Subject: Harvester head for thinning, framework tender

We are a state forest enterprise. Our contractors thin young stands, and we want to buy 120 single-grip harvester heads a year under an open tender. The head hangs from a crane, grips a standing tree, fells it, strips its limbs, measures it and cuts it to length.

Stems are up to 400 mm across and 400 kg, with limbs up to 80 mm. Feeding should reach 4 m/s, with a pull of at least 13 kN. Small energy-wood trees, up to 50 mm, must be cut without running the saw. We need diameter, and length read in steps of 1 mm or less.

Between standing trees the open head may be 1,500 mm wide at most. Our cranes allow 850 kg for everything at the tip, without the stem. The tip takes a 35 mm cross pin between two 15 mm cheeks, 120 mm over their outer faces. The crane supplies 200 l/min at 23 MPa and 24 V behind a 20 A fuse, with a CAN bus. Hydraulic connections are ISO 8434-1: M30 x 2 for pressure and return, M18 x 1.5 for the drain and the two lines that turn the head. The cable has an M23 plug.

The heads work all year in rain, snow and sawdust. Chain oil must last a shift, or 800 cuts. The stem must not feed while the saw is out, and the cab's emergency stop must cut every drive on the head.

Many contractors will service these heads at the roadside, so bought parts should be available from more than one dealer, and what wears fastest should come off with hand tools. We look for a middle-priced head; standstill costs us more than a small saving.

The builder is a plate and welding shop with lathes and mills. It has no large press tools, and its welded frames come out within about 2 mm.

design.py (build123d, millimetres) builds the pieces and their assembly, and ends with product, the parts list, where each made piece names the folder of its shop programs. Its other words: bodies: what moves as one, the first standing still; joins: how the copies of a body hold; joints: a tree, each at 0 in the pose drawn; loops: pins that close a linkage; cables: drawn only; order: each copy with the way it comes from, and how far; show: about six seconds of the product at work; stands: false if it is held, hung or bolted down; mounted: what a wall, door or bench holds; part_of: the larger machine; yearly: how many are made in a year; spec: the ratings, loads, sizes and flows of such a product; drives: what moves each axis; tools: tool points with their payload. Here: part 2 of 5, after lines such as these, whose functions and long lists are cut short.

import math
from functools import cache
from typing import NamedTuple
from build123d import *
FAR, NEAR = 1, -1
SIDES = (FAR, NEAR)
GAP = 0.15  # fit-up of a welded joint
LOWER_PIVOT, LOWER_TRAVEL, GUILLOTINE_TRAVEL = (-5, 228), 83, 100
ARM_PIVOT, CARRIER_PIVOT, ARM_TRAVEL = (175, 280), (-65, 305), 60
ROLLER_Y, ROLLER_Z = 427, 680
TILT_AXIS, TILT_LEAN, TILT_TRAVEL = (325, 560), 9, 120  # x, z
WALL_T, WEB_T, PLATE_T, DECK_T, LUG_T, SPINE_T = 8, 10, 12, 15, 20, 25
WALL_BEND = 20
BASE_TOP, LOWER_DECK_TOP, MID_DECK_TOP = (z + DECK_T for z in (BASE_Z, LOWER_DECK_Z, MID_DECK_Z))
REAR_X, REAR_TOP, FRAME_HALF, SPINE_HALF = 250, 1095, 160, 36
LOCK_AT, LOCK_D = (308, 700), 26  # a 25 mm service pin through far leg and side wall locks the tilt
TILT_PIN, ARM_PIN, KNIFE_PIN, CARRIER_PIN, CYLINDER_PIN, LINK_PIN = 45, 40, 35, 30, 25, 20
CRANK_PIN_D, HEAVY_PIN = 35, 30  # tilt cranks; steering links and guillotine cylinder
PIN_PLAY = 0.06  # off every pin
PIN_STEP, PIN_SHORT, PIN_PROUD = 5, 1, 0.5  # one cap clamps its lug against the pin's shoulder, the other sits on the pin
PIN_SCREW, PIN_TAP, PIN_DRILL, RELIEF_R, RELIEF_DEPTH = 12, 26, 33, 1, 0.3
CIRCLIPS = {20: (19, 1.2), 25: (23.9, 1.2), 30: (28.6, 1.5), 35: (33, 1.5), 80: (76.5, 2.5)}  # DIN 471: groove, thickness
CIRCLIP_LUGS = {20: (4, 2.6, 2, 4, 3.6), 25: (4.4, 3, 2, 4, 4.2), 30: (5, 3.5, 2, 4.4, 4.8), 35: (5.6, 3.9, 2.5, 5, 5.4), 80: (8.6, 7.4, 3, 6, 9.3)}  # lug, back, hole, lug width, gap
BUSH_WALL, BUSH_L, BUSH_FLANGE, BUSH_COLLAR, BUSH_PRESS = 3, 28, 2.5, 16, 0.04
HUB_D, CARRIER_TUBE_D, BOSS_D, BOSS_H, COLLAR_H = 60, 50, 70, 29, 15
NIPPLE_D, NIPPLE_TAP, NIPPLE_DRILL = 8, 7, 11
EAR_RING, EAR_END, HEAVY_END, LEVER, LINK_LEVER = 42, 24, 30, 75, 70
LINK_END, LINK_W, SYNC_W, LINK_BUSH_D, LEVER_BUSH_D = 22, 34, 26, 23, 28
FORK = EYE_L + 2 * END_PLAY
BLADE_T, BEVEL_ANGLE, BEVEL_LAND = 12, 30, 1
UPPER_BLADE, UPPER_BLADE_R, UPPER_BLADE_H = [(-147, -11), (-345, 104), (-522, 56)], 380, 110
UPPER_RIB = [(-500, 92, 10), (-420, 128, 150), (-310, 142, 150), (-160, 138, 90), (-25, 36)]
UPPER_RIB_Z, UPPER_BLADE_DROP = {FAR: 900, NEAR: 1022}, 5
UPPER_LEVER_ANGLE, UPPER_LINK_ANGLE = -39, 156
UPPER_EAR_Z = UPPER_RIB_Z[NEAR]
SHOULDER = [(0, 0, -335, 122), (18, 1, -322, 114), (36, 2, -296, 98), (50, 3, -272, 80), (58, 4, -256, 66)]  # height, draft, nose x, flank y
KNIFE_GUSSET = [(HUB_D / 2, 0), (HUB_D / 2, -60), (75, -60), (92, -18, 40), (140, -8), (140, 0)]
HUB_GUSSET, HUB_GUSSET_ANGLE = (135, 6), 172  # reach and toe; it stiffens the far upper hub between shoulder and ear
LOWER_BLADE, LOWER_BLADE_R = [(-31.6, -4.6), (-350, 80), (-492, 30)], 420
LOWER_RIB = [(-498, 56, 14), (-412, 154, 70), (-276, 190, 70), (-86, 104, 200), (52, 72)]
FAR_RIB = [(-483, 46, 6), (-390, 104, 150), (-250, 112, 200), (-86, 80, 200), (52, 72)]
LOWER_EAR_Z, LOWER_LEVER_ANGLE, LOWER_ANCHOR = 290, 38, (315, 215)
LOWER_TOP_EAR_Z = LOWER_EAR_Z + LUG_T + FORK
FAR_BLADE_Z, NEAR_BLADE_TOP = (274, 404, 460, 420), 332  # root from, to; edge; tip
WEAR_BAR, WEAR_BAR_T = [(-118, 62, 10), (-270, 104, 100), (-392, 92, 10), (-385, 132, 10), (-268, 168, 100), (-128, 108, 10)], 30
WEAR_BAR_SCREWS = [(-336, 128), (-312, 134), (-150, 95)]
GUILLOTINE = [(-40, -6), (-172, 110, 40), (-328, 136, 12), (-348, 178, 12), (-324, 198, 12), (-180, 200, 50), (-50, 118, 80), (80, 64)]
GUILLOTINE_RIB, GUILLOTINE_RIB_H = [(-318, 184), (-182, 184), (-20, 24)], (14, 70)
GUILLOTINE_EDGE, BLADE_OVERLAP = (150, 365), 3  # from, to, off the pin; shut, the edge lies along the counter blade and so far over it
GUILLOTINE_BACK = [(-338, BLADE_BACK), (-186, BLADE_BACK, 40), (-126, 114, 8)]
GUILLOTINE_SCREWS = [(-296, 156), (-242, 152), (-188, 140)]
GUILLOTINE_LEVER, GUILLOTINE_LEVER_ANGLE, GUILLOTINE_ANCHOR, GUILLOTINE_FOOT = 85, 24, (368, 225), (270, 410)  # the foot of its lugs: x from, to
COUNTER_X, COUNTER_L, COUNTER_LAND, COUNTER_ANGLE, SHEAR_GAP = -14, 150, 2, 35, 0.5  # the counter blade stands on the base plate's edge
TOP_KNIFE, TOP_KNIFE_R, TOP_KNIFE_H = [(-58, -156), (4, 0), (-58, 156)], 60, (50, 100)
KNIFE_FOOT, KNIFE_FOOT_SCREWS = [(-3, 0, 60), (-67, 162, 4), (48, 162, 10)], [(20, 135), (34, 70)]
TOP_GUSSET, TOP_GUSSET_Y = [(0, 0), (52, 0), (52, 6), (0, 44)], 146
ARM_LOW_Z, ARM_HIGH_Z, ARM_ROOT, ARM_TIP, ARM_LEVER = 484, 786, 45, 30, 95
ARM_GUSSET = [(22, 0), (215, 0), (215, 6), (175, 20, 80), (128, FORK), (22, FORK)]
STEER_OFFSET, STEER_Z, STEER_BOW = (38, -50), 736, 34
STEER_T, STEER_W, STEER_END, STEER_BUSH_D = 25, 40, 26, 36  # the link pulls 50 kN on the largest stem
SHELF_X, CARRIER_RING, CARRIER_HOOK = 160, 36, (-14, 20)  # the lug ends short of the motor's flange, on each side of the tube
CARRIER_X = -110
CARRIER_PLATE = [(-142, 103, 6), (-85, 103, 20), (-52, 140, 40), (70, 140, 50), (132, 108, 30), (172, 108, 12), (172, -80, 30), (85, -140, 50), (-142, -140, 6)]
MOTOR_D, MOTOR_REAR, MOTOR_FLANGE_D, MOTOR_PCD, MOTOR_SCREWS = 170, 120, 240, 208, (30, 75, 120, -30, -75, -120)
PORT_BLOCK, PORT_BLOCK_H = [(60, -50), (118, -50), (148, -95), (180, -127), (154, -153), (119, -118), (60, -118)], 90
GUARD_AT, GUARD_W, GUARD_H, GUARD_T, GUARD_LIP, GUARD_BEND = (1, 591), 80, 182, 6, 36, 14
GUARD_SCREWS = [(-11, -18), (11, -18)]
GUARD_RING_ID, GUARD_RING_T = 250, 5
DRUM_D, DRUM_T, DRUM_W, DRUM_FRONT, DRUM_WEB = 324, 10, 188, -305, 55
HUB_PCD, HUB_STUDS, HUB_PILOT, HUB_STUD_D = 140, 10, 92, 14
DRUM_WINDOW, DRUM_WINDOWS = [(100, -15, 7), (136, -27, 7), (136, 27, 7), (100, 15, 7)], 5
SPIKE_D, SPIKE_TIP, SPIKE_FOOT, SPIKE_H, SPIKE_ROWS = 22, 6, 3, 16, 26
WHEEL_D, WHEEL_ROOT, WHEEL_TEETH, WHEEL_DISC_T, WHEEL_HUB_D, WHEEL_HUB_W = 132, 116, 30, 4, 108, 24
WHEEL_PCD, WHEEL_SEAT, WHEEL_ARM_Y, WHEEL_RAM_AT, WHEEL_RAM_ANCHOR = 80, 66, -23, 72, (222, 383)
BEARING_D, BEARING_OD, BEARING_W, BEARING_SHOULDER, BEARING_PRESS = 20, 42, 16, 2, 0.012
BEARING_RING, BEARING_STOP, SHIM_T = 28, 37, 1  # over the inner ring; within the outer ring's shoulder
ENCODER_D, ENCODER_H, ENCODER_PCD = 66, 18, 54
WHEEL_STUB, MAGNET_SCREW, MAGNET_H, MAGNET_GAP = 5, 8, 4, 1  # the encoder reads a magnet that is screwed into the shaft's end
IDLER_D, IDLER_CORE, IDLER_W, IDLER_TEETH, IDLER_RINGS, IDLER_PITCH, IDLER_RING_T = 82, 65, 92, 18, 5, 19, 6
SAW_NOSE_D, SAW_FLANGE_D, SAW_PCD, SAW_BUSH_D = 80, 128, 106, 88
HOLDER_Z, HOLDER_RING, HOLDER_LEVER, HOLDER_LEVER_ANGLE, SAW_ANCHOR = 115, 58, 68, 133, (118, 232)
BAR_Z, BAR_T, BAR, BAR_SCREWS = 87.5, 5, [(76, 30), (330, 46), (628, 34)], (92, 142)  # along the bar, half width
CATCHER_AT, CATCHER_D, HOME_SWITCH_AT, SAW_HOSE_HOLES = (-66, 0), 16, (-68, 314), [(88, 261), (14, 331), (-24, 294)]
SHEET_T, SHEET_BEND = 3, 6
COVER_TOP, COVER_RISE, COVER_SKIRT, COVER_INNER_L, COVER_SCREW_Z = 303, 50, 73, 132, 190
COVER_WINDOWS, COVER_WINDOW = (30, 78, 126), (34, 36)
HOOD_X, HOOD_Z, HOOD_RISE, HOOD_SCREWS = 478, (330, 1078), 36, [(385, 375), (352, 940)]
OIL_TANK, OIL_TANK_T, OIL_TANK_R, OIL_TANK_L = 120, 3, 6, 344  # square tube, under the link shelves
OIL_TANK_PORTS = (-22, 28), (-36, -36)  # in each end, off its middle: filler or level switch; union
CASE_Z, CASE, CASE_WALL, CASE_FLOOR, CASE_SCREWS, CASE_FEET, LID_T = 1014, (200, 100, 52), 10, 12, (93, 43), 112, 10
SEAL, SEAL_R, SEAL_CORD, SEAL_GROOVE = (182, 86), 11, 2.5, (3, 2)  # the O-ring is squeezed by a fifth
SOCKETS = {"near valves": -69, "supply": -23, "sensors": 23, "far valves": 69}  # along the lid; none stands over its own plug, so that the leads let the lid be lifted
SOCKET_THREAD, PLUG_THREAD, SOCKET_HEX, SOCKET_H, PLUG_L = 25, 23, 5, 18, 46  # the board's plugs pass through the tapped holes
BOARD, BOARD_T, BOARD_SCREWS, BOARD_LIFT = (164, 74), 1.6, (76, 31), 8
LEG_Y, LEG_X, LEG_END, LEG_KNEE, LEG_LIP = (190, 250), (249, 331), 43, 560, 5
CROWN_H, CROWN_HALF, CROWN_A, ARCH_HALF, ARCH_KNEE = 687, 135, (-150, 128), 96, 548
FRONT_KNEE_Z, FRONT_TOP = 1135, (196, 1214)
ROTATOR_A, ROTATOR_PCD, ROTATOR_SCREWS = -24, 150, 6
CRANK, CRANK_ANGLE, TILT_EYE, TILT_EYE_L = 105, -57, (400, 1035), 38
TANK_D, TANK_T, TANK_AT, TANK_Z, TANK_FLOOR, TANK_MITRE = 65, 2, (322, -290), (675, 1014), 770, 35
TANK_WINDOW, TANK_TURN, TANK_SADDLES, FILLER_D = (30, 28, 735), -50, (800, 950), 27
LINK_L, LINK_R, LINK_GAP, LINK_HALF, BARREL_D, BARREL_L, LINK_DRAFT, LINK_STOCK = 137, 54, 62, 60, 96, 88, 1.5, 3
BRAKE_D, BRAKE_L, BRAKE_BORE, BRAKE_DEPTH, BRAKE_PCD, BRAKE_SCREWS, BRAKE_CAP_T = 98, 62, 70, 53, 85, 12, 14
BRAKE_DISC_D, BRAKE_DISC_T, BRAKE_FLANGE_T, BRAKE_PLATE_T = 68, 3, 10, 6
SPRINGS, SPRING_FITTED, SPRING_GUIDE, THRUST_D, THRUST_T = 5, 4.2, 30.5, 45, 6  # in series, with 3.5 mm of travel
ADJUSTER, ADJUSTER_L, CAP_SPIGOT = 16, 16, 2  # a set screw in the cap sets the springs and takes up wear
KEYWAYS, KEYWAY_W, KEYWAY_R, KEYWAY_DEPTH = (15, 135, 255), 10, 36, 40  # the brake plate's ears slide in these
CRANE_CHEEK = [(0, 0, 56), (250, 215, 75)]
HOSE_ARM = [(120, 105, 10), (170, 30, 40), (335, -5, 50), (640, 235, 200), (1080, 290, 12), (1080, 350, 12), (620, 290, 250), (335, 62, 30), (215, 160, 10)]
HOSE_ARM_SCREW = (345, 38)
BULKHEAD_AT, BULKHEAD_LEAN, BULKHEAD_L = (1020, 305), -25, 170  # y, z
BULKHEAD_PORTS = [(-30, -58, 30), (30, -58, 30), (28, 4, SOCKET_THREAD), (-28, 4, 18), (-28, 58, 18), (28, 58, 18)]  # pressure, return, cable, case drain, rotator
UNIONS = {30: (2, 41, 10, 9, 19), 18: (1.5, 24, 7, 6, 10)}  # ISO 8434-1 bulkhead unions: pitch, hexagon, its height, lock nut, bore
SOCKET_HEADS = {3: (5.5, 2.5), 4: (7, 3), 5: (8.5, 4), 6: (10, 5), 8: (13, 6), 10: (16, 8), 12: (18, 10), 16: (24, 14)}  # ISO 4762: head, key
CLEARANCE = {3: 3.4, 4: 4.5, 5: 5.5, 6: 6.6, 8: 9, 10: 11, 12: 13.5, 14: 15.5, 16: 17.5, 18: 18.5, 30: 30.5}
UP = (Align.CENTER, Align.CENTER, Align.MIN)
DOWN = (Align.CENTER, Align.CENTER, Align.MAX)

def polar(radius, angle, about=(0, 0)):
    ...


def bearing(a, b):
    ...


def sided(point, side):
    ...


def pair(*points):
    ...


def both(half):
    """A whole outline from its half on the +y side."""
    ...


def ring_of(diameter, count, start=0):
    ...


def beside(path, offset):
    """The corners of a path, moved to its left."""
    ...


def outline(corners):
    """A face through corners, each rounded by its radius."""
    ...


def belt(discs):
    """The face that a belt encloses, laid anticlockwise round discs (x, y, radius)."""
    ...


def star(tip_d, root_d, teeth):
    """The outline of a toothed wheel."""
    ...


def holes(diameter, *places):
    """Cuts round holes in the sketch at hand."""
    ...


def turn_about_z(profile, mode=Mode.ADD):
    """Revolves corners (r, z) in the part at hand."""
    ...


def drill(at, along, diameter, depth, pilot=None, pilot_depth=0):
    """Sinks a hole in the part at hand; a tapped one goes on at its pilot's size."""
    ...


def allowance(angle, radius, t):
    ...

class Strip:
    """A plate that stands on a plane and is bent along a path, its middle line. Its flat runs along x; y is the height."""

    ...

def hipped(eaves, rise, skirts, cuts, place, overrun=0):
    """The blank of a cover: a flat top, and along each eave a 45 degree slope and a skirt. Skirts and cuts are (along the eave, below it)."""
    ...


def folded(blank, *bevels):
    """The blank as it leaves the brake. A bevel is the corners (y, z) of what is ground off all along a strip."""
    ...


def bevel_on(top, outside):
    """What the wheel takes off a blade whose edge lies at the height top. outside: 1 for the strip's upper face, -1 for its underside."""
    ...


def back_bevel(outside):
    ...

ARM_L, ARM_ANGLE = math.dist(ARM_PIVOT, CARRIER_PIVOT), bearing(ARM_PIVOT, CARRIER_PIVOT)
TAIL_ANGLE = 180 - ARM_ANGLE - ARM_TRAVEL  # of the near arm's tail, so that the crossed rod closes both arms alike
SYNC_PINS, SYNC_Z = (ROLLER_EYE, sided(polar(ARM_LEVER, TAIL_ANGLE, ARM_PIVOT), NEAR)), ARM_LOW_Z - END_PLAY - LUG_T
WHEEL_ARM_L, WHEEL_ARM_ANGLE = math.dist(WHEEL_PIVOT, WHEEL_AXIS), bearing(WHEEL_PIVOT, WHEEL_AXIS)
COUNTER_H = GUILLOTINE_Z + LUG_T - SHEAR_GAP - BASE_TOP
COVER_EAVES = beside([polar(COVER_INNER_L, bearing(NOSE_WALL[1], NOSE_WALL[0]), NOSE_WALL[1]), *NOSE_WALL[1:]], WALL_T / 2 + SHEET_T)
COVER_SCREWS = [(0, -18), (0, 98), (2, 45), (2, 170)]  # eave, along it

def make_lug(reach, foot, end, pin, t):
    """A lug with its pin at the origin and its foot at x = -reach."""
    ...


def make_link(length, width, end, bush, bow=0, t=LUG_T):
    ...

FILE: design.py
def make_sync_rod():
    return make_link(math.dist(*SYNC_PINS), SYNC_W, EAR_END, LEVER_BUSH_D)


def make_steering_link():
    return make_link(ARM_L, STEER_W, STEER_END, STEER_BUSH_D, STEER_BOW, STEER_T)


# Knives

def upper_blade_blank(side):
    strip = Strip([sided(p, side) for p in UPPER_BLADE], BLADE_T, UPPER_BLADE_R)
    with BuildSketch() as flat:
        add(outline([(0, 0), (strip.length, 0, 8), (strip.length, UPPER_BLADE_H, 18), (0, UPPER_BLADE_H, 8)]))
    return strip.blank(flat.sketch)


def make_upper_blade(side):
    with BuildPart() as blade:
        add(folded(upper_blade_blank(side), bevel_on(UPPER_BLADE_H, side), back_bevel(side)))
    return blade.part


def make_upper_rib(side):
    """Its lever takes the link on the far side, and the cylinder on the near side."""
    lever = LINK_LEVER if side == FAR else LEVER
    heel, bow, tip = beside(UPPER_BLADE, -BLADE_T / 2 - GAP)
    with BuildPart() as rib:
        with BuildSketch():
            add(outline([(-20, -14), (heel[0] + 8, heel[1] - 10), heel, (*bow, UPPER_BLADE_R + BLADE_T + GAP), tip, (tip[0], tip[1] + 8), *UPPER_RIB]))
            add(belt([(0, 0, EAR_RING), (*polar(lever, UPPER_LEVER_ANGLE), EAR_END)]))
            holes(HUB_D + 2 * GAP, (0, 0))
            holes(CYLINDER_PIN, polar(lever, UPPER_LEVER_ANGLE))
        extrude(amount=LUG_T)
    return rib.part


def shoulder_section(height, draft, nose, flank):
    """The cast shoulder at one height: it follows the blade's back, and falls away to the rib."""
    heel, bow, _ = beside(UPPER_BLADE, -BLADE_T / 2 - GAP - draft * 0.45)
    way, radius = bearing(heel, bow), UPPER_BLADE_R + BLADE_T + GAP + draft * 0.45
    start = polar(math.dist(heel, bow) - radius * math.tan(math.radians((bearing(*UPPER_BLADE[1:]) - way) % 360 / 2)), way, heel)
    centre = polar(radius, way + 90, start)
    end = math.degrees(math.acos((nose - centre[0]) / radius))
    back = [polar(radius, way - 90 + (end - way + 90) * k / 2, centre) for k in range(3)]
    root = -HUB_D / 2 - GAP - draft * 0.45
    flank_line = [back[-1], (nose + 14, (back[-1][1] + flank) / 2 + 6), (nose * 0.72, flank + 4), (-140, flank - 8), (-75, flank * 0.5), (root, 22 - draft)]
    edges = [Edge.make_line((root, -10 + draft * 0.45), heel), Edge.make_line(heel, back[0]), Edge.make_three_point_arc(*back), Edge.make_spline(flank_line), Edge.make_line(flank_line[-1], (root, -10 + draft * 0.45))]
    return Pos(0, 0, height) * Face(Wire(edges))


@cache
def make_shoulder(side):
    with BuildPart() as shoulder:
        loft([shoulder_section(*row) for row in SHOULDER])
        if side == NEAR:
            mirror(about=Plane.XZ, mode=Mode.REPLACE)
    return shoulder.part


def make_knife_gusset():
    with BuildPart() as gusset:
        with BuildSketch():
            add(outline(KNIFE_GUSSET))
        extrude(amount=BLADE_T)
    return gusset.part


def make_hub_gusset():
    (reach, toe), high = HUB_GUSSET, UPPER_EAR_Z - UPPER_RIB_Z[FAR] - LUG_T - SHOULDER[-1][0]
    with BuildPart() as gusset:
        with BuildSketch():
            add(outline([(HUB_D / 2, 0), (reach, 0), (reach, toe), (EAR_RING + 8, high), (HUB_D / 2, high)]))
        extrude(amount=BLADE_T)
    return gusset.part


def lower_blade_blank(side):
    strip = Strip([sided(p, side) for p in LOWER_BLADE], BLADE_T, LOWER_BLADE_R)
    end, notch, low, high = strip.length, EAR_RING - HUB_D / 2 + 1, LOWER_EAR_Z, LOWER_TOP_EAR_Z
    if side == FAR:
        root, neck, edge, tip = FAR_BLADE_Z
        notches = [(x, z) for foot in (low, high) for x, z in ((0, foot - GAP), (notch, foot - GAP), (notch, foot + LUG_T + GAP), (0, foot + LUG_T + GAP))]
        corners = [(0, root), *notches, (0, neck), (52, neck), (62, 424), (108, edge), (end - 190, edge), (end - 70, edge - 14), (end, tip), (end, high), (170, high, 200), (36, 322, 60), (notch + 2, root)]
    else:
        corners = [(notch, low), (notch, low + LUG_T + GAP), (0, low + LUG_T + GAP), (0, NEAR_BLADE_TOP), (end - 50, NEAR_BLADE_TOP), (end, NEAR_BLADE_TOP - 14), (end, low)]
    with BuildSketch() as flat:
        add(outline(corners))
    return strip.blank(flat.sketch)


def make_lower_blade(side):
    with BuildPart() as blade:
        add(folded(lower_blade_blank(side), bevel_on(FAR_BLADE_Z[2] if side == FAR else NEAR_BLADE_TOP, side)))
    return blade.part


def make_lower_rib(side):
    heel, bow, tip = beside(LOWER_BLADE, -BLADE_T / 2 - GAP)
    with BuildPart() as rib:
        with BuildSketch():
            add(outline([heel, (*bow, LOWER_BLADE_R + BLADE_T + GAP), tip, *(FAR_RIB if side == FAR else LOWER_RIB)]))
            add(belt([(0, 0, EAR_RING), (*polar(LEVER, LOWER_LEVER_ANGLE), EAR_END + 4)]))
            holes(HUB_D + 2 * GAP, (0, 0))
            holes(CYLINDER_PIN, polar(LEVER, LOWER_LEVER_ANGLE))
            if side == NEAR:
                holes(CLEARANCE[10], *WEAR_BAR_SCREWS)
        extrude(amount=LUG_T)
    return rib.part


def make_wear_bar():
    with BuildPart() as bar:
        with BuildSketch():
            add(outline(WEAR_BAR))
            holes(10, *WEAR_BAR_SCREWS)
        extrude(amount=WEAR_BAR_T)
    return bar.part


def make_guillotine_arm():
    eye = polar(GUILLOTINE_LEVER, GUILLOTINE_LEVER_ANGLE)
    with BuildPart() as arm:
        with BuildSketch():
            add(outline(GUILLOTINE))
            add(belt([(0, 0, EAR_RING), (*eye, HEAVY_END + 4)]))
            holes(HUB_D + 2 * GAP, (0, 0))
            holes(HEAVY_PIN, eye)
            holes(12, *GUILLOTINE_SCREWS)
        extrude(amount=LUG_T)
    return arm.part


def guillotine_rib_blank():
    strip = Strip([sided(p, NEAR) for p in GUILLOTINE_RIB], WEB_T, 30)
    low, high = GUILLOTINE_RIB_H
    with BuildSketch() as flat:
        add(outline([(0, 0), (0, low, 6), (strip.marks[0] - 16, high), (strip.marks[0] + 16, high), (strip.length - 50, FORK - GAP), (strip.length, FORK - GAP), (strip.length, 0)]))
    return strip.blank(flat.sketch)


def make_guillotine_rib():
    with BuildPart() as rib:
        add(folded(guillotine_rib_blank()))
    return rib.part


def grind_edge(start, end, land, angle):
    """Bevels the top of the blade at hand along an edge; the metal lies to the left."""
    way, high = Vector(end) - Vector(start), BLADE_T + 1
    section = Plane(Vector(start) - way.normalized() * 60, x_dir=polar(1, bearing(start, end) + 90), z_dir=way)
    extrude(section * outline([(0, land), ((high - land) / math.tan(math.radians(angle)), high), (0, high)]), amount=way.length + 120, dir=way, mode=Mode.SUBTRACT)


def guillotine_corners():
    """The edge's root and tip, then the blade's back."""
    off = COUNTER_X + BLADE_OVERLAP - LOWER_PIVOT[0]
    edge = [polar(reach, 270 - GUILLOTINE_TRAVEL, polar(off, -GUILLOTINE_TRAVEL)) for reach in GUILLOTINE_EDGE]
    return [sided(p, NEAR) for p in (*edge, *GUILLOTINE_BACK)]


def make_guillotine_blade():
    corners = guillotine_corners()
    with BuildPart() as blade:
        with BuildSketch():
            add(outline(corners))
            holes(CLEARANCE[12], *[sided(p, NEAR) for p in GUILLOTINE_SCREWS])
        extrude(amount=BLADE_T)
        for start, end in (corners[0:2], corners[1:3]):
            grind_edge(start, end, BEVEL_LAND, BEVEL_ANGLE)
    return blade.part


def make_counter_blade():
    with BuildPart() as blade:
        Box(COUNTER_L, COUNTER_H, BLADE_T, align=(Align.CENTER, Align.MIN, Align.MIN))
        grind_edge((COUNTER_L / 2, COUNTER_H), (-COUNTER_L / 2, COUNTER_H), COUNTER_LAND, COUNTER_ANGLE)
    return blade.part


def top_knife_blank():
    strip = Strip(TOP_KNIFE, BLADE_T, TOP_KNIFE_R)
    low, high = TOP_KNIFE_H
    peak = allowance(strip.angles[0], TOP_KNIFE_R, BLADE_T) / 2
    with BuildSketch() as flat:
        add(outline([(0, 0), (strip.length, 0), (strip.length, low), (strip.marks[0] + peak, high), (strip.marks[0] - peak, high), (0, low)]))
    return strip.blank(flat.sketch)


def top_knife_edges():
    """A plane on each wing's face toward the stem: x along its sloping edge, the metal on the +y side, z through the plate."""
    strip = Strip(TOP_KNIFE, BLADE_T, TOP_KNIFE_R)
    run, (low, high) = strip.marks[0] - allowance(strip.angles[0], TOP_KNIFE_R, BLADE_T) / 2, TOP_KNIFE_H
    near = strip.place.from_local_coords((0, low)), strip.place.from_local_coords((run, high))
    far, back = [Vector(sided(tuple(p), NEAR)) for p in near], strip.place.z_dir
    return [Plane(near[1], x_dir=near[0] - near[1], z_dir=back), Plane(far[0], x_dir=far[1] - far[0], z_dir=sided(tuple(back), NEAR))]


def make_top_knife():
    run = (BLADE_T + 10) / math.tan(math.radians(BEVEL_ANGLE))
    with BuildPart() as knife:
        add(folded(top_knife_blank()))
        for edge in top_knife_edges():
            with BuildSketch(Plane(edge.origin, x_dir=edge.y_dir, z_dir=edge.x_dir)):
                add(outline([(0, BEVEL_LAND), (run, BLADE_T + 10 + BEVEL_LAND), (-30, BLADE_T + 10 + BEVEL_LAND), (-30, BEVEL_LAND)]))
            extrude(amount=260, both=True, mode=Mode.SUBTRACT)
    return knife.part


def make_knife_foot():
    with BuildPart() as foot:
        with BuildSketch():
            add(outline(both(KNIFE_FOOT)))
            holes(CLEARANCE[12], *pair(*KNIFE_FOOT_SCREWS))
        extrude(amount=WEB_T)
    return foot.part


def make_top_gusset():
    with BuildPart() as gusset:
        with BuildSketch():
            add(outline(TOP_GUSSET))
        extrude(amount=WALL_T)
    return gusset.part


# Roller arms and feed rollers

def make_arm_plate():
    with BuildPart() as plate:
        with BuildSketch():
            add(belt([(0, 0, ARM_ROOT), (ARM_L, 0, ARM_TIP)]))
            holes(HUB_D + 2 * GAP, (0, 0))
            holes(CARRIER_PIN, (ARM_L, 0))
        extrude(amount=LUG_T)
    return plate.part


def make_arm_foot(side):
    """The arm's lower plate. The near one has a tail for the sync rod."""
    tails = [polar(ARM_LEVER, TAIL_ANGLE - ARM_ANGLE)] * (side == NEAR)
    with BuildPart() as foot:
        with BuildSketch():
            add([belt([(0, 0, ARM_ROOT), (ARM_L, 0, ARM_TIP)]), *[belt([(0, 0, EAR_RING), (*tail, EAR_END)]) for tail in tails]])
            holes(HUB_D + 2 * GAP, (0, 0))
            holes(CYLINDER_PIN, (ARM_LEVER, 0), *tails)
            holes(CARRIER_PIN - PIN_STEP, (ARM_L, 0))
        extrude(amount=LUG_T)
        mouth = foot.edges().filter_by(GeomType.CIRCLE).sort_by_distance((ARM_L, 0, LUG_T * (side == FAR)))[0]
        chamfer(mouth, RELIEF_R)  # clears the radius under the pin's shoulder
    return foot.part


def make_arm_lever():
    with BuildPart() as lever:
        with BuildSketch():
            add(belt([(0, 0, ARM_ROOT), (ARM_LEVER, 0, ARM_ROOT - (ARM_ROOT - ARM_TIP) * ARM_LEVER / ARM_L)]))
            holes(HUB_D + 2 * GAP, (0, 0))
            holes(CYLINDER_PIN, (ARM_LEVER, 0))
        extrude(amount=LUG_T)
    return lever.part


def make_arm_gusset():
    with BuildPart() as gusset:
        with BuildSketch():
            add(outline(ARM_GUSSET))
        extrude(amount=WALL_T)
    return gusset.part


def make_carrier_plate():
    with BuildPart() as plate:
        with BuildSketch():
            add(outline(CARRIER_PLATE))
            holes(MOTOR_D + 0.4, (0, 0))
            holes(CLEARANCE[12], *[polar(MOTOR_PCD / 2, a) for a in MOTOR_SCREWS])
        extrude(amount=LUG_T)
    return plate.part


def make_carrier_lug():
    """It wraps the carrier's tube, and its heel is welded to the carrier plate."""
    plate = CARRIER_X + LUG_T - CARRIER_PIVOT[0]
    with BuildPart() as lug:
        with BuildSketch():
            add(belt([(0, 0, CARRIER_RING), (*STEER_OFFSET, STEER_END)]))
            with Locations((plate + GAP, 0)):
                Rectangle(CARRIER_RING, 4 * CARRIER_RING, align=(Align.MAX, Align.CENTER), mode=Mode.SUBTRACT)
            with Locations(*zip((0, CARRIER_RING), CARRIER_HOOK)):
                Rectangle(2 * CARRIER_RING, 2 * CARRIER_RING, align=(Align.MAX, Align.MIN), mode=Mode.SUBTRACT)
            holes(CARRIER_TUBE_D + 2 * GAP, (0, 0))
            holes(HEAVY_PIN, STEER_OFFSET)
        extrude(amount=DECK_T)
    return lug.part


def make_guard_ring():
    with BuildPart() as ring:
        with BuildSketch():
            Circle(DRUM_D / 2)
            holes(GUARD_RING_ID, (0, 0))
        extrude(amount=GUARD_RING_T)
    return ring.part


def motor_guard_blank():
    leg = GUARD_BEND + GUARD_T / 2 + 1
    strip = Strip([(-GUARD_LIP, GUARD_T / 2), (leg, GUARD_T / 2), (leg, GUARD_T - GUARD_H)], GUARD_T, GUARD_BEND, on=Plane.YZ)
    with BuildSketch() as flat:
        add(outline([(0, -GUARD_W / 2, 8), (strip.length, -GUARD_W / 2, 8), (strip.length, GUARD_W / 2, 8), (0, GUARD_W / 2, 8)]))
    return strip.blank(flat.sketch)


def make_motor_guard():
    with BuildPart() as guard:
        add(folded(motor_guard_blank()))
        for x, y in GUARD_SCREWS:
            drill((x, y, GUARD_T), (0, 0, -1), CLEARANCE[8], GUARD_T)
    return guard.part


def make_drum_shell():
    with BuildPart() as shell:
        Cylinder(DRUM_D / 2, DRUM_W, align=UP)
        Hole(DRUM_D / 2 - DRUM_T)
    return shell.part


def make_drum_web():
    with BuildPart() as web:
        with BuildSketch():
            Circle(DRUM_D / 2 - DRUM_T - GAP)
            holes(HUB_PILOT + 0.3, (0, 0))
            holes(CLEARANCE[HUB_STUD_D], *ring_of(HUB_PCD, HUB_STUDS))
            with PolarLocations(0, DRUM_WINDOWS):
                add(outline(DRUM_WINDOW), mode=Mode.SUBTRACT)
        extrude(amount=PLATE_T)
    return web.part


def make_spike():
    with BuildPart() as spike:
        turn_about_z([(0, 0), (SPIKE_D / 2, 0), (SPIKE_D / 2, SPIKE_FOOT), (SPIKE_TIP / 2, SPIKE_H), (0, SPIKE_H)])
    return spike.part


# Measuring wheel and idler

def make_wheel_arm():
    with BuildPart() as arm:
        with BuildSketch():
            add(outline([(0, -LINK_END + 2), (WHEEL_ARM_L, -LINK_END + 2), (WHEEL_ARM_L, LINK_END - 2), (0, LINK_END - 2)]))
            Circle(LINK_END)
            with Locations((WHEEL_ARM_L, 0)):
                Circle(ENCODER_D / 2)
            holes(LINK_BUSH_D, (0, 0))
            holes(LINK_PIN, (WHEEL_RAM_AT, 0))
            holes(BEARING_STOP, (WHEEL_ARM_L, 0))
            holes(4, *[polar(ENCODER_PCD / 2, a, (WHEEL_ARM_L, 0)) for a in (60, 180, 300)])
        extrude(amount=LUG_T)
        drill((WHEEL_ARM_L, 0, LUG_T), (0, 0, -1), BEARING_OD, LUG_T - BEARING_SHOULDER)
    return arm.part


def make_wheel_hub():
    """Its axis is z; the shaft goes up into the arm's bearing."""
    half, seat = WHEEL_HUB_W / 2, -WHEEL_ARM_Y + BEARING_SHOULDER
    groove, clip = CIRCLIPS[BEARING_D]
    top, r = seat + BEARING_W, (BEARING_D + BEARING_PRESS) / 2
    with BuildPart() as hub:
        turn_about_z([(0, -half - WHEEL_DISC_T), (WHEEL_SEAT / 2, -half - WHEEL_DISC_T), (WHEEL_SEAT / 2, -half), (WHEEL_HUB_D / 2, -half), (WHEEL_HUB_D / 2, half), (WHEEL_SEAT / 2, half),
                      (WHEEL_SEAT / 2, half + WHEEL_DISC_T), (r + 3, half + WHEEL_DISC_T), (r + 3, seat), (r, seat), (r, top), (groove / 2, top), (groove / 2, top + clip + 0.1),
                      (r, top + clip + 0.1), (r, top + WHEEL_STUB - 1), (r - 1, top + WHEEL_STUB), (0, top + WHEEL_STUB)])
        drill((0, 0, top + WHEEL_STUB), (0, 0, -1), MAGNET_SCREW, 11, 6.8, 16)
        for x, y in ring_of(WHEEL_PCD, 4):
            drill((x, y, -half), (0, 0, 1), 5, WHEEL_HUB_W)
    return hub.part


def make_wheel_disc():
    with BuildPart() as disc:
        with BuildSketch():
            add(star(WHEEL_D, WHEEL_ROOT, WHEEL_TEETH))
            holes(WHEEL_SEAT + 2 * GAP, (0, 0))
            holes(CLEARANCE[5], *ring_of(WHEEL_PCD, 4))
        extrude(amount=WHEEL_DISC_T)
    return disc.part


def make_idler_core():
    r, seat = IDLER_CORE / 2, (BEARING_OD - BEARING_PRESS) / 2
    end = [(BEARING_STOP / 2, BEARING_W), (seat, BEARING_W), (seat, 0.5), (seat + 0.5, 0), (r - 0.5, 0), (r, 0.5)]
    with BuildPart() as core:
        turn_about_z([*end, *[(x, IDLER_W - z) for x, z in reversed(end)]])
    return core.part


def make_idler_spacer():
    with BuildPart() as spacer:
        Cylinder(BEARING_RING / 2, IDLER_W - 2 * BEARING_W, align=UP)
        Hole((BEARING_D + 0.5) / 2)
    return spacer.part


def make_idler_ring():
    with BuildPart() as ring:
        with BuildSketch():
            add(star(IDLER_D, IDLER_CORE + 7, IDLER_TEETH))
            holes(IDLER_CORE + 2 * GAP, (0, 0))
        extrude(amount=IDLER_RING_T)
    return ring.part


# Saw

def make_bar_holder():
    with BuildPart() as holder:
        with BuildSketch():
            add(belt([(0, 0, HOLDER_RING), (BAR_SCREWS[1], 0, 26)]))
            add(belt([(0, 0, HOLDER_RING - 8), (*polar(HOLDER_LEVER, HOLDER_LEVER_ANGLE), LINK_END - 3)]))
            add(belt([(0, 0, HOLDER_RING - 8), (*CATCHER_AT, 13)]))
            holes(SAW_BUSH_D, (0, 0))
            holes(LINK_PIN, polar(HOLDER_LEVER, HOLDER_LEVER_ANGLE))
            holes(10, CATCHER_AT, *[(x, 0) for x in BAR_SCREWS])
        extrude(amount=LUG_T)
    return holder.part


def make_bar_clamp():
    with BuildPart() as clamp:
        with BuildSketch():
            with Locations((sum(BAR_SCREWS) / 2, 0)):
                RectangleRounded(90, 44, 10)
            holes(CLEARANCE[10], *[(x, 0) for x in BAR_SCREWS])
        extrude(amount=WEB_T)
    return clamp.part


def make_chain_catcher():
    with BuildPart() as catcher:
        Cylinder(CATCHER_D / 2 + 2, HOLDER_Z - BAR_Z + 12, align=UP)
        Hole(CLEARANCE[10] / 2)
    return catcher.part


# Covers

def nose_cover_blank():
    eaves = [sided(p, NEAR) for p in COVER_EAVES]
    inner, front, outer = (math.dist(a, b) for a, b in zip(eaves, eaves[1:]))
    wide, high = COVER_WINDOW
    screw = COVER_TOP - COVER_RISE - COVER_SCREW_Z
    skirts = [[(0, 46, 16), (-34, 50, 8), (-34, COVER_SKIRT + 3, 8), (inner, COVER_SKIRT + 3)], [(0, COVER_SKIRT), (front, COVER_SKIRT)], [(0, COVER_SKIRT + 3), (outer, COVER_SKIRT + 3, 8)]]
    cuts = [[(u, screw, CLEARANCE[8]) for k, u in COVER_SCREWS if k == eave] for eave in range(3)]
    cuts[1] = [[(u + a * wide / 2, 32 + b * high / 2, 4) for a, b in ((-1, -1), (1, -1), (1, 1), (-1, 1))] for u in COVER_WINDOWS]
    return hipped(eaves, COVER_RISE, skirts, cuts, Plane((0, 0, COVER_TOP), x_dir=(1, 0, 0), z_dir=(0, 0, -1)), overrun=60)


def make_nose_cover():
    with BuildPart() as cover:
        add(folded(nose_cover_blank()))
    return cover.part


def hood_blank():
    half, (low, high), eave = FRAME_HALF + SHEET_T, HOOD_Z, HOOD_X - HOOD_RISE
    tall, deep = high - low, eave - REAR_X - WEB_T - 2
    side = [(0, 88, 10), (96, 88, 10), (104, 22, 10), (172, 22, 30), (280, 70, 40), (360, 100, 30), (380, deep, 20), (tall, deep)]
    screws = [(z - low, eave - x, CLEARANCE[8]) for x, z in HOOD_SCREWS]
    back = lambda rows: [(tall - u, *rest) for u, *rest in reversed(rows)]
    return hipped([(-half, -low), (-half, -high), (half, -high), (half, -low)], HOOD_RISE, [side, [(0, deep), (2 * half, deep)], back(side)], [screws, [], back(screws)],
                  Plane((HOOD_X, 0, 0), x_dir=(0, 1, 0), z_dir=(-1, 0, 0)))

def make_hood():
    with BuildPart() as hood:
        add(folded(hood_blank()))
    return hood.part


# Chain oil tank and head module

def make_oil_tank():
    with BuildPart() as tank:
        with BuildSketch():
            RectangleRounded(OIL_TANK, OIL_TANK, OIL_TANK_R)
            RectangleRounded(OIL_TANK - 2 * OIL_TANK_T, OIL_TANK - 2 * OIL_TANK_T, OIL_TANK_R - OIL_TANK_T, mode=Mode.SUBTRACT)
        extrude(amount=OIL_TANK_L)
    return tank.part


def make_oil_tank_end():
    with BuildPart() as end:
        with BuildSketch():
            RectangleRounded(OIL_TANK - OIL_TANK_T, OIL_TANK - OIL_TANK_T, OIL_TANK_R - OIL_TANK_T / 2)
            holes(FILLER_D, OIL_TANK_PORTS[0])
            holes(14, OIL_TANK_PORTS[1])
        extrude(amount=PLATE_T)
    return end.part


CASE_CORNERS = [(a * CASE_SCREWS[0], b * CASE_SCREWS[1]) for a in SIDES for b in SIDES]
BOARD_POSTS = [(a * BOARD_SCREWS[0], b * BOARD_SCREWS[1]) for a in (-1, 0, 1) for b in SIDES]
CASE_FOOT_HOLES = [(a * CASE_FEET, b * 18) for a in SIDES for b in SIDES]


def make_module_case():
    long, wide, high = CASE
    with BuildPart() as case:
        Box(2 * CASE_FEET + 16, wide, WALL_T, align=UP)
        Box(long, wide, high, align=UP)
        with BuildSketch(Plane.XY.offset(CASE_FLOOR)):
            RectangleRounded(long - 2 * CASE_WALL - 4, wide - 2 * CASE_WALL, 8)
        extrude(amount=high, mode=Mode.SUBTRACT)
        with BuildSketch(Plane.XY.offset(high)):
            for way, mode in ((1, Mode.ADD), (-1, Mode.SUBTRACT)):
                RectangleRounded(*[size + way * SEAL_GROOVE[0] for size in SEAL], SEAL_R + way * SEAL_GROOVE[0] / 2, mode=mode)
        extrude(amount=-SEAL_GROOVE[1], mode=Mode.SUBTRACT)
        for x, y in CASE_CORNERS:
            drill((x, y, high), (0, 0, -1), 4, 9, 3.3, 13)
        for x, y in BOARD_POSTS:
            drill((x, y, CASE_FLOOR), (0, 0, -1), 3, 7, 2.5, 9)
        for x, y in CASE_FOOT_HOLES:
            drill((x, y, 0), (0, 0, 1), CLEARANCE[6], WALL_T)
    return case.part


def make_module_lid():
    with BuildPart() as lid:
        with BuildSketch():
            RectangleRounded(*CASE[:2], 3)
            holes(CLEARANCE[4], *CASE_CORNERS)
            holes(SOCKET_THREAD, *[(x, 0) for x in SOCKETS.values()])
        extrude(amount=LID_T)
    return lid.part


def make_module_board():
    with BuildPart() as board:
        with BuildSketch():
            Rectangle(*BOARD)
            holes(3.2, *BOARD_POSTS)
        extrude(amount=BOARD_T)
    return board.part


# Tilt frame

TILT = Pos(TILT_AXIS[0], 0, TILT_AXIS[1]) * Rot(0, -TILT_LEAN, 0)
CROWN_UNDER = CROWN_H - LUG_T
OUTER_PATH = [(LEG_Y[1] - WALL_T / 2, -LEG_END), (LEG_Y[1] - WALL_T / 2, LEG_KNEE), (CROWN_HALF + 3.1, CROWN_H - 7)]  # y, h
INNER_PATH = [(LEG_Y[0] + 3, -LEG_END), (LEG_Y[0] + 3, ARCH_KNEE), (ARCH_HALF, CROWN_UNDER - 2)]


def leaning(x, z):
    """A point of the upright head as (a, h) of the tilt frame."""
    point = (TILT.inverse() * Pos(x, 0, z)).position
    return point.X, point.Z


def upright(x, h):
    """The a of the tilt frame where the upright plane x crosses the height h."""
    return (x - TILT_AXIS[0]) / math.cos(math.radians(TILT_LEAN)) + h * math.tan(math.radians(TILT_LEAN))


def leg_plate_blank(side, outer):
    path, t = (OUTER_PATH, WALL_T) if outer else (INNER_PATH, 6)
    strip = Strip([(side * y, h) for y, h in path], t, WALL_BEND, on=Plane.YZ)
    front, rear = LEG_X[0] - LEG_LIP, LEG_X[1] + LEG_LIP
    at = lambda x, h, *r: (h + LEG_END, upright(x, h), *r)
    half = allowance(strip.angles[0], WALL_BEND, t) / 2
    knee, past = strip.marks[0] - half - LEG_END, strip.marks[0] + half
    top, lean = upright(rear, CROWN_UNDER), leaning(*FRONT_TOP)[0] - LEG_LIP
    crest = [(past + 0.6 * (strip.length - past), top + 16, 90), (strip.length, top - 6)] if outer else [(strip.length, top)]
    with BuildSketch() as flat:
        with Locations((LEG_END, 0)):
            Circle(LEG_END)
        add(outline([(LEG_END - 22, -33), at(front, 95, 120), at(front, knee), (past, upright(front, knee)), (strip.length, lean), *crest[::-1],
                     (past, upright(rear, knee) + 4), at(rear, knee), at(rear, 90, 60), (LEG_END + 22, 33)]))
        holes(BOSS_D + 2 * GAP, (LEG_END, 0))
        if side == FAR:
            holes(LOCK_D, at(LOCK_AT[0], leaning(*LOCK_AT)[1]))
    return strip.blank(flat.sketch)


def make_leg_plate(side, outer):
    with BuildPart() as plate:
        add(folded(leg_plate_blank(side, outer)))
    return plate.part


def leg_web_corners(station):
    """The web that closes the box between the leg plates. station(h, face) is where one of its faces reaches the height h."""
    outer, inner = beside(OUTER_PATH, WALL_T / 2 + GAP), beside(INNER_PATH, -3 - GAP)
    low = lambda y, h, *r: (min(station(h, face) for face in SIDES), y, *r)
    high = lambda y, h, *r: (max(station(h, face) for face in SIDES), y, *r)
    cut = lambda path, h: path[1][0] + (path[2][0] - path[1][0]) * (h - path[1][1]) / (path[2][1] - path[1][1])
    top = CROWN_UNDER - 2
    return [low(outer[0][0], 100), low(*outer[1], WALL_BEND + 2), low(cut(outer, CROWN_UNDER) - 6.5, CROWN_UNDER), low(cut(inner, top) + 3, CROWN_UNDER), high(cut(inner, top - 4), top - 4), high(*inner[1]), low(inner[0][0], 100)]


def make_rear_web():
    """It stands upright on the head; its x is the head's z."""
    station = lambda h, face: TILT_AXIS[1] + h / math.cos(math.radians(TILT_LEAN)) + (LEG_X[1] - WALL_T / 2 + face * WALL_T / 2 - TILT_AXIS[0]) * math.tan(math.radians(TILT_LEAN))
    with BuildPart() as web:
        with BuildSketch():
            add(outline(leg_web_corners(station)))
        extrude(amount=WALL_T)
    return web.part


def front_web_blank(side):
    middle = LEG_X[0] + WALL_T / 2
    path = [(middle, 0), (middle, FRONT_KNEE_Z), (FRONT_TOP[0] + WALL_T / 2, FRONT_TOP[1])]
    strip = Strip(path, WALL_T, WALL_BEND, on=Plane.XZ)

    def station(h, face):
        foot, knee, top = (leaning(*p)[1] for p in beside(path, face * WALL_T / 2))
        if h < knee:
            return (h - foot) / math.cos(math.radians(TILT_LEAN))
        return strip.length - (top - h) / math.cos(math.radians(bearing(*path[1:]) - 90 - TILT_LEAN))

    with BuildSketch() as flat:
        add(outline([sided(p, -side) for p in leg_web_corners(station)]))
    return strip.blank(flat.sketch)


def make_front_web(side):
    with BuildPart() as web:
        add(folded(front_web_blank(side)))
    return web.part


def make_crown():
    front, rear = CROWN_A
    with BuildPart() as crown:
        with BuildSketch():
            add(outline(both([(front + 22, 70, 70), (-50, CROWN_HALF, 60), (rear, CROWN_HALF, 6)])))
            holes(CLEARANCE[16], *[polar(ROTATOR_PCD / 2, 360 * k / ROTATOR_SCREWS, (ROTATOR_A, 0)) for k in range(ROTATOR_SCREWS)])
            holes(70.4, (ROTATOR_A, 0))  # the rotator's pilot
        extrude(amount=LUG_T)
    return crown.part


def make_tilt_lug():
    return make_lug(TILT_EYE[0] - LEG_X[1] - LEG_LIP, 48, EAR_END, CYLINDER_PIN, WEB_T)


def make_tank_tube():
    wide, high, z = TANK_WINDOW
    with BuildPart() as tube:
        Cylinder(TANK_D / 2, TANK_Z[1] - TANK_Z[0] + TANK_D, align=UP)
        Hole(TANK_D / 2 - TANK_T)
        split(bisect_by=Plane((0, 0, TANK_Z[1] - TANK_Z[0])).rotated((0, TANK_MITRE, 0)), keep=Keep.BOTTOM)
        with BuildSketch(Plane.XZ):
            with Locations((0, z - TANK_Z[0])):
                RectangleRounded(wide, high, 4)
        extrude(amount=TANK_D, mode=Mode.SUBTRACT)
    return tube.part


def make_tank_top():
    half = TANK_D / 2
    with BuildPart() as top:
        with BuildSketch():
            SlotOverall(2 * half / math.cos(math.radians(TANK_MITRE)), TANK_D)
            holes(FILLER_D, (0, 0))
        extrude(amount=PLATE_T)
    return top.part


def make_tank_floor():
    with BuildPart() as floor:
        with BuildSketch():
            Circle(TANK_D / 2 - TANK_T - GAP)
            holes(14, (0, 0))  # the oil hose's union
        extrude(amount=PLATE_T)
    return floor.part


def make_tank_saddle():
    reach = -TANK_AT[1] - LEG_Y[1]
    with BuildPart() as saddle:
        with BuildSketch():
            with Locations((0, reach)):
                Rectangle(44, reach - 20, align=(Align.CENTER, Align.MAX))
            holes(TANK_D + 2 * GAP, (0, 0))
        extrude(amount=5)
    return saddle.part


# Swing link and crane tip

def link_section(x):
    """The link's outline across the upper pin, drawn in toward both sides of the parting."""
    inset = abs(x) * math.tan(math.radians(LINK_DRAFT))
    gap, half = LINK_GAP / 2 - 1 + inset, LINK_HALF + LINK_STOCK - inset
    corners = [(gap, -LINK_R - 5), (half, -LINK_R - 5), (half, 62, 40), (24 - inset, 88, 20), (24 - inset, LINK_L)]
    corners = [*corners, *[(-y, *rest) for y, *rest in reversed(corners)], (-gap, 52 + inset, 12), (gap, 52 + inset, 12)]
    return Plane.YZ.offset(x) * outline(corners)


@cache
def link_casting():
    """The lower pin lies along y at the origin; the upper pin lies along x."""
    half = BARREL_L / 2 + LINK_STOCK
    taper = half * math.tan(math.radians(LINK_DRAFT))
    with BuildPart() as link:
        loft([link_section(x) for x in (-LINK_R - 2, 0, LINK_R + 2)], ruled=True)
        with BuildSketch(Plane.XZ):
            add(belt([(0, 0, LINK_R), (0, LINK_L, 28)]))
        extrude(amount=LINK_HALF + 5, both=True, mode=Mode.INTERSECT)
        barrel = [(-half, 0), (half, 0), (half, BARREL_D / 2 - taper, 5), (0, BARREL_D / 2), (-half, BARREL_D / 2 - taper, 5)]
        revolve(Pos(0, 0, LINK_L) * outline(barrel), Axis((0, 0, LINK_L), (1, 0, 0)))
    return link.part


def make_swing_link():
    with BuildPart() as link:
        add(link_casting())
        Box(4 * LINK_R, 2 * LINK_HALF, 4 * LINK_L, mode=Mode.INTERSECT)
        for side in SIDES:
            drill((side * BARREL_L / 2, 0, LINK_L), (side, 0, 0), BARREL_D + 2, 2 * LINK_STOCK)  # the barrel's ends are faced
        drill((-BARREL_L, 0, LINK_L), (1, 0, 0), KNIFE_PIN, 2 * BARREL_L)
        drill((0, -BARREL_D, LINK_L), (0, 1, 0), 10, 2 * BARREL_D)
        drill((0, -LINK_HALF - 5, 0), (0, 1, 0), KNIFE_PIN + 4, 2 * LINK_HALF + 10)
    return link.part


def make_brake_housing():
    with BuildPart() as housing:
        turn_about_z([(KNIFE_PIN / 2 + 2.5, 0), (BRAKE_D / 2, 0), (BRAKE_D / 2, BRAKE_L), (BRAKE_BORE / 2 + 0.5, BRAKE_L), (BRAKE_BORE / 2, BRAKE_L - 0.5),
                      (BRAKE_BORE / 2, BRAKE_L - BRAKE_DEPTH), (KNIFE_PIN / 2 + 2.5, BRAKE_L - BRAKE_DEPTH)])
        for x, y in ring_of(BRAKE_PCD, BRAKE_SCREWS):
            drill((x, y, BRAKE_L), (0, 0, -1), 6, 13, 5, 18)
        with BuildSketch(Plane.XY.offset(BRAKE_L)):
            with PolarLocations(KEYWAY_R - KEYWAY_W / 2, len(KEYWAYS), KEYWAYS[0]):
                SlotCenterToCenter(KEYWAY_W, KEYWAY_W)
        extrude(amount=-KEYWAY_DEPTH, mode=Mode.SUBTRACT)
    return housing.part


BRAKE_FLOOR = BRAKE_L - BRAKE_DEPTH
SPRING_FLOOR = BRAKE_FLOOR + 2 * BRAKE_DISC_T + BRAKE_FLANGE_T + BRAKE_PLATE_T
SPRING_TOP = SPRING_FLOOR + SPRINGS * SPRING_FITTED
BRAKE_NECK = BRAKE_FLOOR + BRAKE_DISC_T + LINK_HALF  # from the pin's flange to the middle of the eye


def make_brake_cap():
    pilot = BRAKE_BORE / 2 - 0.1
    with BuildPart() as cap:
        turn_about_z([(0, -CAP_SPIGOT), (pilot - 0.5, -CAP_SPIGOT), (pilot, 0.5 - CAP_SPIGOT), (pilot, 0), (BRAKE_D / 2, 0), (BRAKE_D / 2, BRAKE_CAP_T - 2), (BRAKE_D / 2 - 2, BRAKE_CAP_T), (0, BRAKE_CAP_T)])
        with BuildSketch(Plane.XY.offset(BRAKE_CAP_T)):
            with PolarLocations(BRAKE_PCD / 2 + 5, BRAKE_SCREWS):
                SlotCenterToCenter(10, 11)
        extrude(amount=-7, mode=Mode.SUBTRACT)
        for x, y in ring_of(BRAKE_PCD, BRAKE_SCREWS):
            drill((x, y, 0), (0, 0, 1), CLEARANCE[6], BRAKE_CAP_T)
        Hole(ADJUSTER / 2)
    return cap.part


def make_thrust_piece():
    """Its flange stands on the springs, and its spigot guides them."""
    r, guide = SPRING_GUIDE / 2, SPRINGS * SPRING_FITTED - 2
    with BuildPart() as piece:
        turn_about_z([(0, -guide), (r - 1, -guide), (r, 1 - guide), (r, 0), (THRUST_D / 2, 0), (THRUST_D / 2, THRUST_T), (0, THRUST_T)])
    return piece.part


def make_brake_pin():
    r, end = (KNIFE_PIN - PIN_PLAY) / 2, -BRAKE_NECK - LINK_HALF
    with BuildPart() as pin:
        turn_about_z([(0, BRAKE_FLANGE_T), (BRAKE_DISC_D / 2, BRAKE_FLANGE_T), (BRAKE_DISC_D / 2, 0), (r, 0), (r, end + 1), (r - 1, end), (0, end)])
        drill((-KNIFE_PIN, 0, -BRAKE_NECK), (1, 0, 0), 10, 2 * KNIFE_PIN)
    return pin.part


def make_brake_plate():
    with BuildPart() as plate:
        with BuildSketch():
            Circle(BRAKE_BORE / 2 - 0.3)
            with PolarLocations(KEYWAY_R - KEYWAY_W / 2, len(KEYWAYS), KEYWAYS[0]):
                SlotCenterToCenter(KEYWAY_W, KEYWAY_W - 0.6)
        extrude(amount=BRAKE_PLATE_T)
    return plate.part


def make_crane_cheek():
    with BuildPart() as cheek:
        with BuildSketch():
            add(belt(CRANE_CHEEK))
            holes(KNIFE_PIN + 4, (0, 0))
        extrude(amount=DECK_T)
    return cheek.part


CHEEK_X = LINK_HALF - DECK_T


def make_crane_web():
    with BuildPart() as web:
        with BuildSketch():
            Rectangle(250, 2 * CHEEK_X, align=(Align.MIN, Align.CENTER))
        extrude(amount=PLATE_T)
    return web.part


def make_hose_arm():
    with BuildPart() as arm:
        with BuildSketch():
            add(outline(HOSE_ARM))
            holes(CLEARANCE[12], HOSE_ARM_SCREW)
        extrude(amount=WALL_T)
    return arm.part


def make_bulkhead():
    with BuildPart() as plate:
        with BuildSketch():
            Rectangle(2 * LINK_HALF, BULKHEAD_L)
            for x, y, d in BULKHEAD_PORTS:
                holes(CLEARANCE[d] if d in UNIONS else d, (x, y))
        extrude(amount=WEB_T)
    return plate.part


def make_hose_arm_spacer():
    with BuildPart() as spacer:
        Cylinder(15, 2 * LINK_HALF, align=UP)
        for z, way in ((0, 1), (2 * LINK_HALF, -1)):
            drill((0, 0, z), (0, 0, way), PIN_SCREW, PIN_TAP, 10.2, PIN_DRILL)
    return spacer.part


# Bought parts

@cache
def make_socket_screw(d, length):
    head, key = SOCKET_HEADS[d]
    with BuildPart() as screw:
        turn_about_z([(0, d), (head * 0.44, d), (head / 2, d * 0.9), (head / 2, 0), (d / 2, 0), (d / 2, 0.05 * d - length), (0.45 * d, -length), (0, -length)])
        with BuildSketch(Plane.XY.offset(d)):
            RegularPolygon(key / 2, 6, major_radius=False)
        extrude(amount=-0.55 * d, mode=Mode.SUBTRACT)
    return screw.part


def make_cap_screw():
    with BuildPart() as screw:
        turn_about_z([(0, 0), (13.44, 0), (6, -7.44), (6, -28.8), (4.8, -30), (0, -30)])
        with BuildSketch():
            RegularPolygon(4, 6, major_radius=False)
        extrude(amount=-5.28, mode=Mode.SUBTRACT)
    return screw.part


def make_cover_screw():
    with BuildPart() as screw:
        Cylinder(4, 12, align=DOWN)
        with BuildSketch():
            RegularPolygon(6.5, 6, major_radius=False)
        extrude(amount=5.3)
    return screw.part


def make_wheel_nut():
    with BuildPart() as nut:
        with BuildSketch():
            RegularPolygon(10.5, 6, major_radius=False)
            holes(HUB_STUD_D, (0, 0))
        extrude(amount=12.8)
        turn_about_z([(0, 0), (10.5, 0), (12.2, 1.4), (12.2, 11.4), (10.5, 12.8), (0, 12.8)], Mode.INTERSECT)
    return nut.part


def make_circlip(shaft):
    (groove, t), (lug, back, hole, wide, gap) = CIRCLIPS[shaft], CIRCLIP_LUGS[shaft]
    inner, across = groove / 2, gap / 2 + wide / 2
    with BuildPart() as clip:
        with BuildSketch() as flat:
            with Locations((0, 0.2 * back)):
                Circle(inner + 0.8 * back)
            with Locations((-across, -0.6 * inner), (across, -0.6 * inner)):
                Rectangle(wide, inner + lug, align=(Align.CENTER, Align.MAX))
            Circle(inner + lug, mode=Mode.INTERSECT)
            Circle(inner, mode=Mode.SUBTRACT)
            Rectangle(gap, inner + 2 * lug, align=(Align.CENTER, Align.MAX), mode=Mode.SUBTRACT)
            fillet(flat.vertices(), 0.15 * back)
            holes(hole, *[(x, -math.sqrt((inner + lug - hole) ** 2 - across**2)) for x in (-across, across)])
        extrude(amount=t)
    return clip.part


def make_flanged_bush(pin, length=BUSH_L, wall=BUSH_WALL):
    """The flange stands on z = 0, the sleeve goes down."""
    bore, seat, collar = pin / 2, (pin + BUSH_PRESS) / 2 + wall, (pin + BUSH_COLLAR) / 2
    with BuildPart() as bush:
        turn_about_z([(bore + 0.5, BUSH_FLANGE), (collar, BUSH_FLANGE), (collar, 0), (seat, 0), (seat, 0.5 - length), (seat - 0.5, -length), (bore, -length), (bore, BUSH_FLANGE - 0.5)])
    return bush.part


def make_sleeve(bore, outside, length):
    with BuildPart() as sleeve:
        Cylinder(outside / 2, length, align=UP)
        Hole(bore / 2)
    return sleeve.part


def make_grease_nipple():
    with BuildPart() as nipple:
        turn_about_z([(0, -5.5), (NIPPLE_D / 2, -5.5), (NIPPLE_D / 2, 0), (3, 0), (3, 3), (2.45, 4.4), (2.45, 5.8), (3.25, 6.8), (3.25, 7.9), (1.6, 10.5), (0, 10.5)])
        with BuildSketch():
            RegularPolygon(4.5, 6, major_radius=False)
        extrude(amount=3)
    return nipple.part


def ram_sizes(ram):
    """Outside radius of the tube, where the tube starts and ends, and where the oil room starts and ends."""
    neck = max(ram.base_pin, ram.rod_pin) / 2 + 10 + ram.bore / 5
    start = neck + ram.bore / 5
    return ram.bore / 2 + 5 - (ram.bore < 40), neck, ram.closed - neck, start, start + ram.bore * 0.6 + ram.stroke


def ram_ports(ram):
    """Where the two hoses meet the barrel: behind the piston, then ahead of it."""
    outside, _, _, start, end = ram_sizes(ram)
    return [Vector(x, 0, 0) + Vector(ram.ports) * (outside + 9) for x in (start + 12, end - 6)]


def ram_eye(x, pin, length, side):
    """Adds a bushed cross tube to the part at hand, with its grease nipple to one side."""
    with Locations((x, 0, 0)):
        Cylinder(0.9 * pin, length)
        with Locations(Plane((0, side * (0.9 * pin - 0.5), 0), z_dir=(0, side, 0))):
            add(make_grease_nipple())
        Cylinder(pin / 2, length, mode=Mode.SUBTRACT)


def make_barrel(ram):
    outside, neck, front, start, end = ram_sizes(ram)
    with BuildPart() as barrel:
        revolve(outline([(ram.base_pin / 2 + 3, 0), (ram.base_pin / 2 + 3, min(ram.eye / 2 - 1, ram.base_pin * 0.6)), (neck, min(ram.eye / 2 - 1, ram.base_pin * 0.6)), (neck, outside - 2), (neck + 2, outside),
                         (front - 2, outside), (front, outside - 2), (front, ram.rod / 2 + 0.04), (end, ram.rod / 2 + 0.04), (end, ram.bore / 2), (start, ram.bore / 2), (start, 0)]), Axis.X)
        ram_eye(0, ram.base_pin, ram.eye, ram.ports[1] or NEAR)
        for port in ram_ports(ram):
            add(Solid.make_cylinder(9, 12, Plane(port, z_dir=-Vector(ram.ports))))
            drill(port, -Vector(ram.ports), 6, 18)
    return barrel.part


def make_rod(ram):
    start = ram_sizes(ram)[3]
    r = min(ram.rod / 2, ram.eye / 2 - 1)
    with BuildPart() as rod:
        revolve(outline([(start, 0), (start, ram.bore / 2 - 0.04), (start + ram.bore * 0.6, ram.bore / 2 - 0.04), (start + ram.bore * 0.6, r), (ram.closed, r), (ram.closed, 0)]), Axis.X)
        ram_eye(ram.closed, ram.rod_pin, ram.eye, ram.ports[1] or NEAR)
    return rod.part


HUB_FACE = CARRIER_X - DRUM_FRONT - DRUM_WEB - PLATE_T  # from the carrier's front face
GUARD = Plane((*GUARD_AT, ROLLER_Z + PORT_BLOCK_H / 2), x_dir=polar(1, 45), z_dir=(0, 0, 1))
MOTOR_PORTS = [*[((167, y, -140), (1, 0, -1)) for y in (-24, 24)], ((137, 0, -136), (-1, 0, -1))]  # the third drains the case


def motor_place(side):
    """Its z points forward along the roller, its x outward."""
    return Plane((CARRIER_X, side * ROLLER_Y, ROLLER_Z), x_dir=(0, side, 0), z_dir=(-1, 0, 0)).location


def guard_holes():
    """The guard's tapped holes in the port block, above and below, in the motor's coordinates."""
    places = [(motor_place(FAR).inverse() * GUARD.location * Pos(x, y)).position for x, y in GUARD_SCREWS]
    return [((p.X, side * PORT_BLOCK_H / 2, p.Z), (0, -side, 0)) for p in places for side in SIDES]


def make_feed_motor():
    r = MOTOR_D / 2
    with BuildPart() as motor:
        turn_about_z([(0, -MOTOR_REAR), (r - 22, -MOTOR_REAR), (r - 8, 12 - MOTOR_REAR), (r - 8, -72), (r, -68), (r, -38), (MOTOR_FLANGE_D / 2, -38), (MOTOR_FLANGE_D / 2, -LUG_T), (r, -LUG_T),
                      (r, 58), (r - 20, 76), (r - 20, HUB_FACE - 20), (30.05, HUB_FACE - 20), (30.05, -10), (0, -10)])
        with Locations((-r - 6, 0, 0)):
            Box(60, 2 * MOTOR_FLANGE_D, 200, align=(Align.MAX, Align.CENTER, Align.CENTER), mode=Mode.SUBTRACT)
        with BuildSketch(Plane.XZ):
            add(outline(PORT_BLOCK))
        extrude(amount=PORT_BLOCK_H / 2, both=True)
        for angle in MOTOR_SCREWS:
            drill((*polar(MOTOR_PCD / 2, angle), -LUG_T), (0, 0, -1), 12, 18)
        for at, way in guard_holes():
            drill(at, way, 8, 16)
    return motor.part


def make_feed_motor_hub():
    with BuildPart() as hub:
        turn_about_z([(0, -9.5), (30, -9.5), (30, HUB_FACE - 19.5), (MOTOR_D / 2 - 2, HUB_FACE - 17), (MOTOR_D / 2 - 2, HUB_FACE), (HUB_PILOT / 2, HUB_FACE), (HUB_PILOT / 2, HUB_FACE + 17),
                      (HUB_PILOT / 2 - 3, HUB_FACE + 20), (22, HUB_FACE + 20), (4, HUB_FACE + 10), (0, HUB_FACE + 10)])
        with Locations(*[(x, y, HUB_FACE) for x, y in ring_of(HUB_PCD, HUB_STUDS)]):
            Cylinder(HUB_STUD_D / 2, 30, align=UP)
    return hub.part


SAW_PORTS = [*[((66, 0, z), (1, 0, 0)) for z in (50, 94)], ((52, -27, 96), (0, -1, 0))]  # the third drains the case
OIL_PUMP_PORTS = [((*polar(41, angle), 24), (*polar(1, angle), 0)) for angle in (10, -15)]
SAW_CLIP_Z = HOLDER_Z - GAP - CIRCLIPS[SAW_NOSE_D][1]


def make_saw_motor():
    """Its flange stands on z = 0, on the base plate."""
    r, groove, clip = (SAW_NOSE_D - PIN_PLAY) / 2, CIRCLIPS[SAW_NOSE_D][0] / 2, SAW_CLIP_Z - BASE_TOP
    with BuildPart() as motor:
        turn_about_z([(12.55, clip - 6), (r - 1, clip - 6), (r, clip - 5), (r, clip - 0.1), (groove, clip - 0.1), (groove, clip + 2.55), (r, clip + 2.55), (r, 0), (SAW_FLANGE_D / 2, 0), (SAW_FLANGE_D / 2, 14),
                      (41, 14), (41, 40), (44, 46), (44, 104), (30, 122), (0, 122), (0, 10), (12.55, 10)])
        with Locations((30, 0, 72)):
            Box(72, 54, 80)
        for x, y in ring_of(SAW_PCD, 4, 45):
            drill((x, y, 0), (0, 0, 1), CLEARANCE[10], 14)
    return motor.part


def make_saw_shaft():
    with BuildPart() as shaft:
        with Locations((0, 0, BAR_Z + 7 - BASE_TOP)):
            Cylinder(12.5, BASE_TOP - BAR_Z + 2.5, align=UP)
        with BuildSketch(Plane.XY.offset(BAR_Z + 7 - BASE_TOP)):
            add(star(22, 18, 7))
        extrude(amount=-13.8)
        drill((0, 0, BAR_Z - 6.8 - BASE_TOP), (0, 0, 1), 10, 24)
    return shaft.part
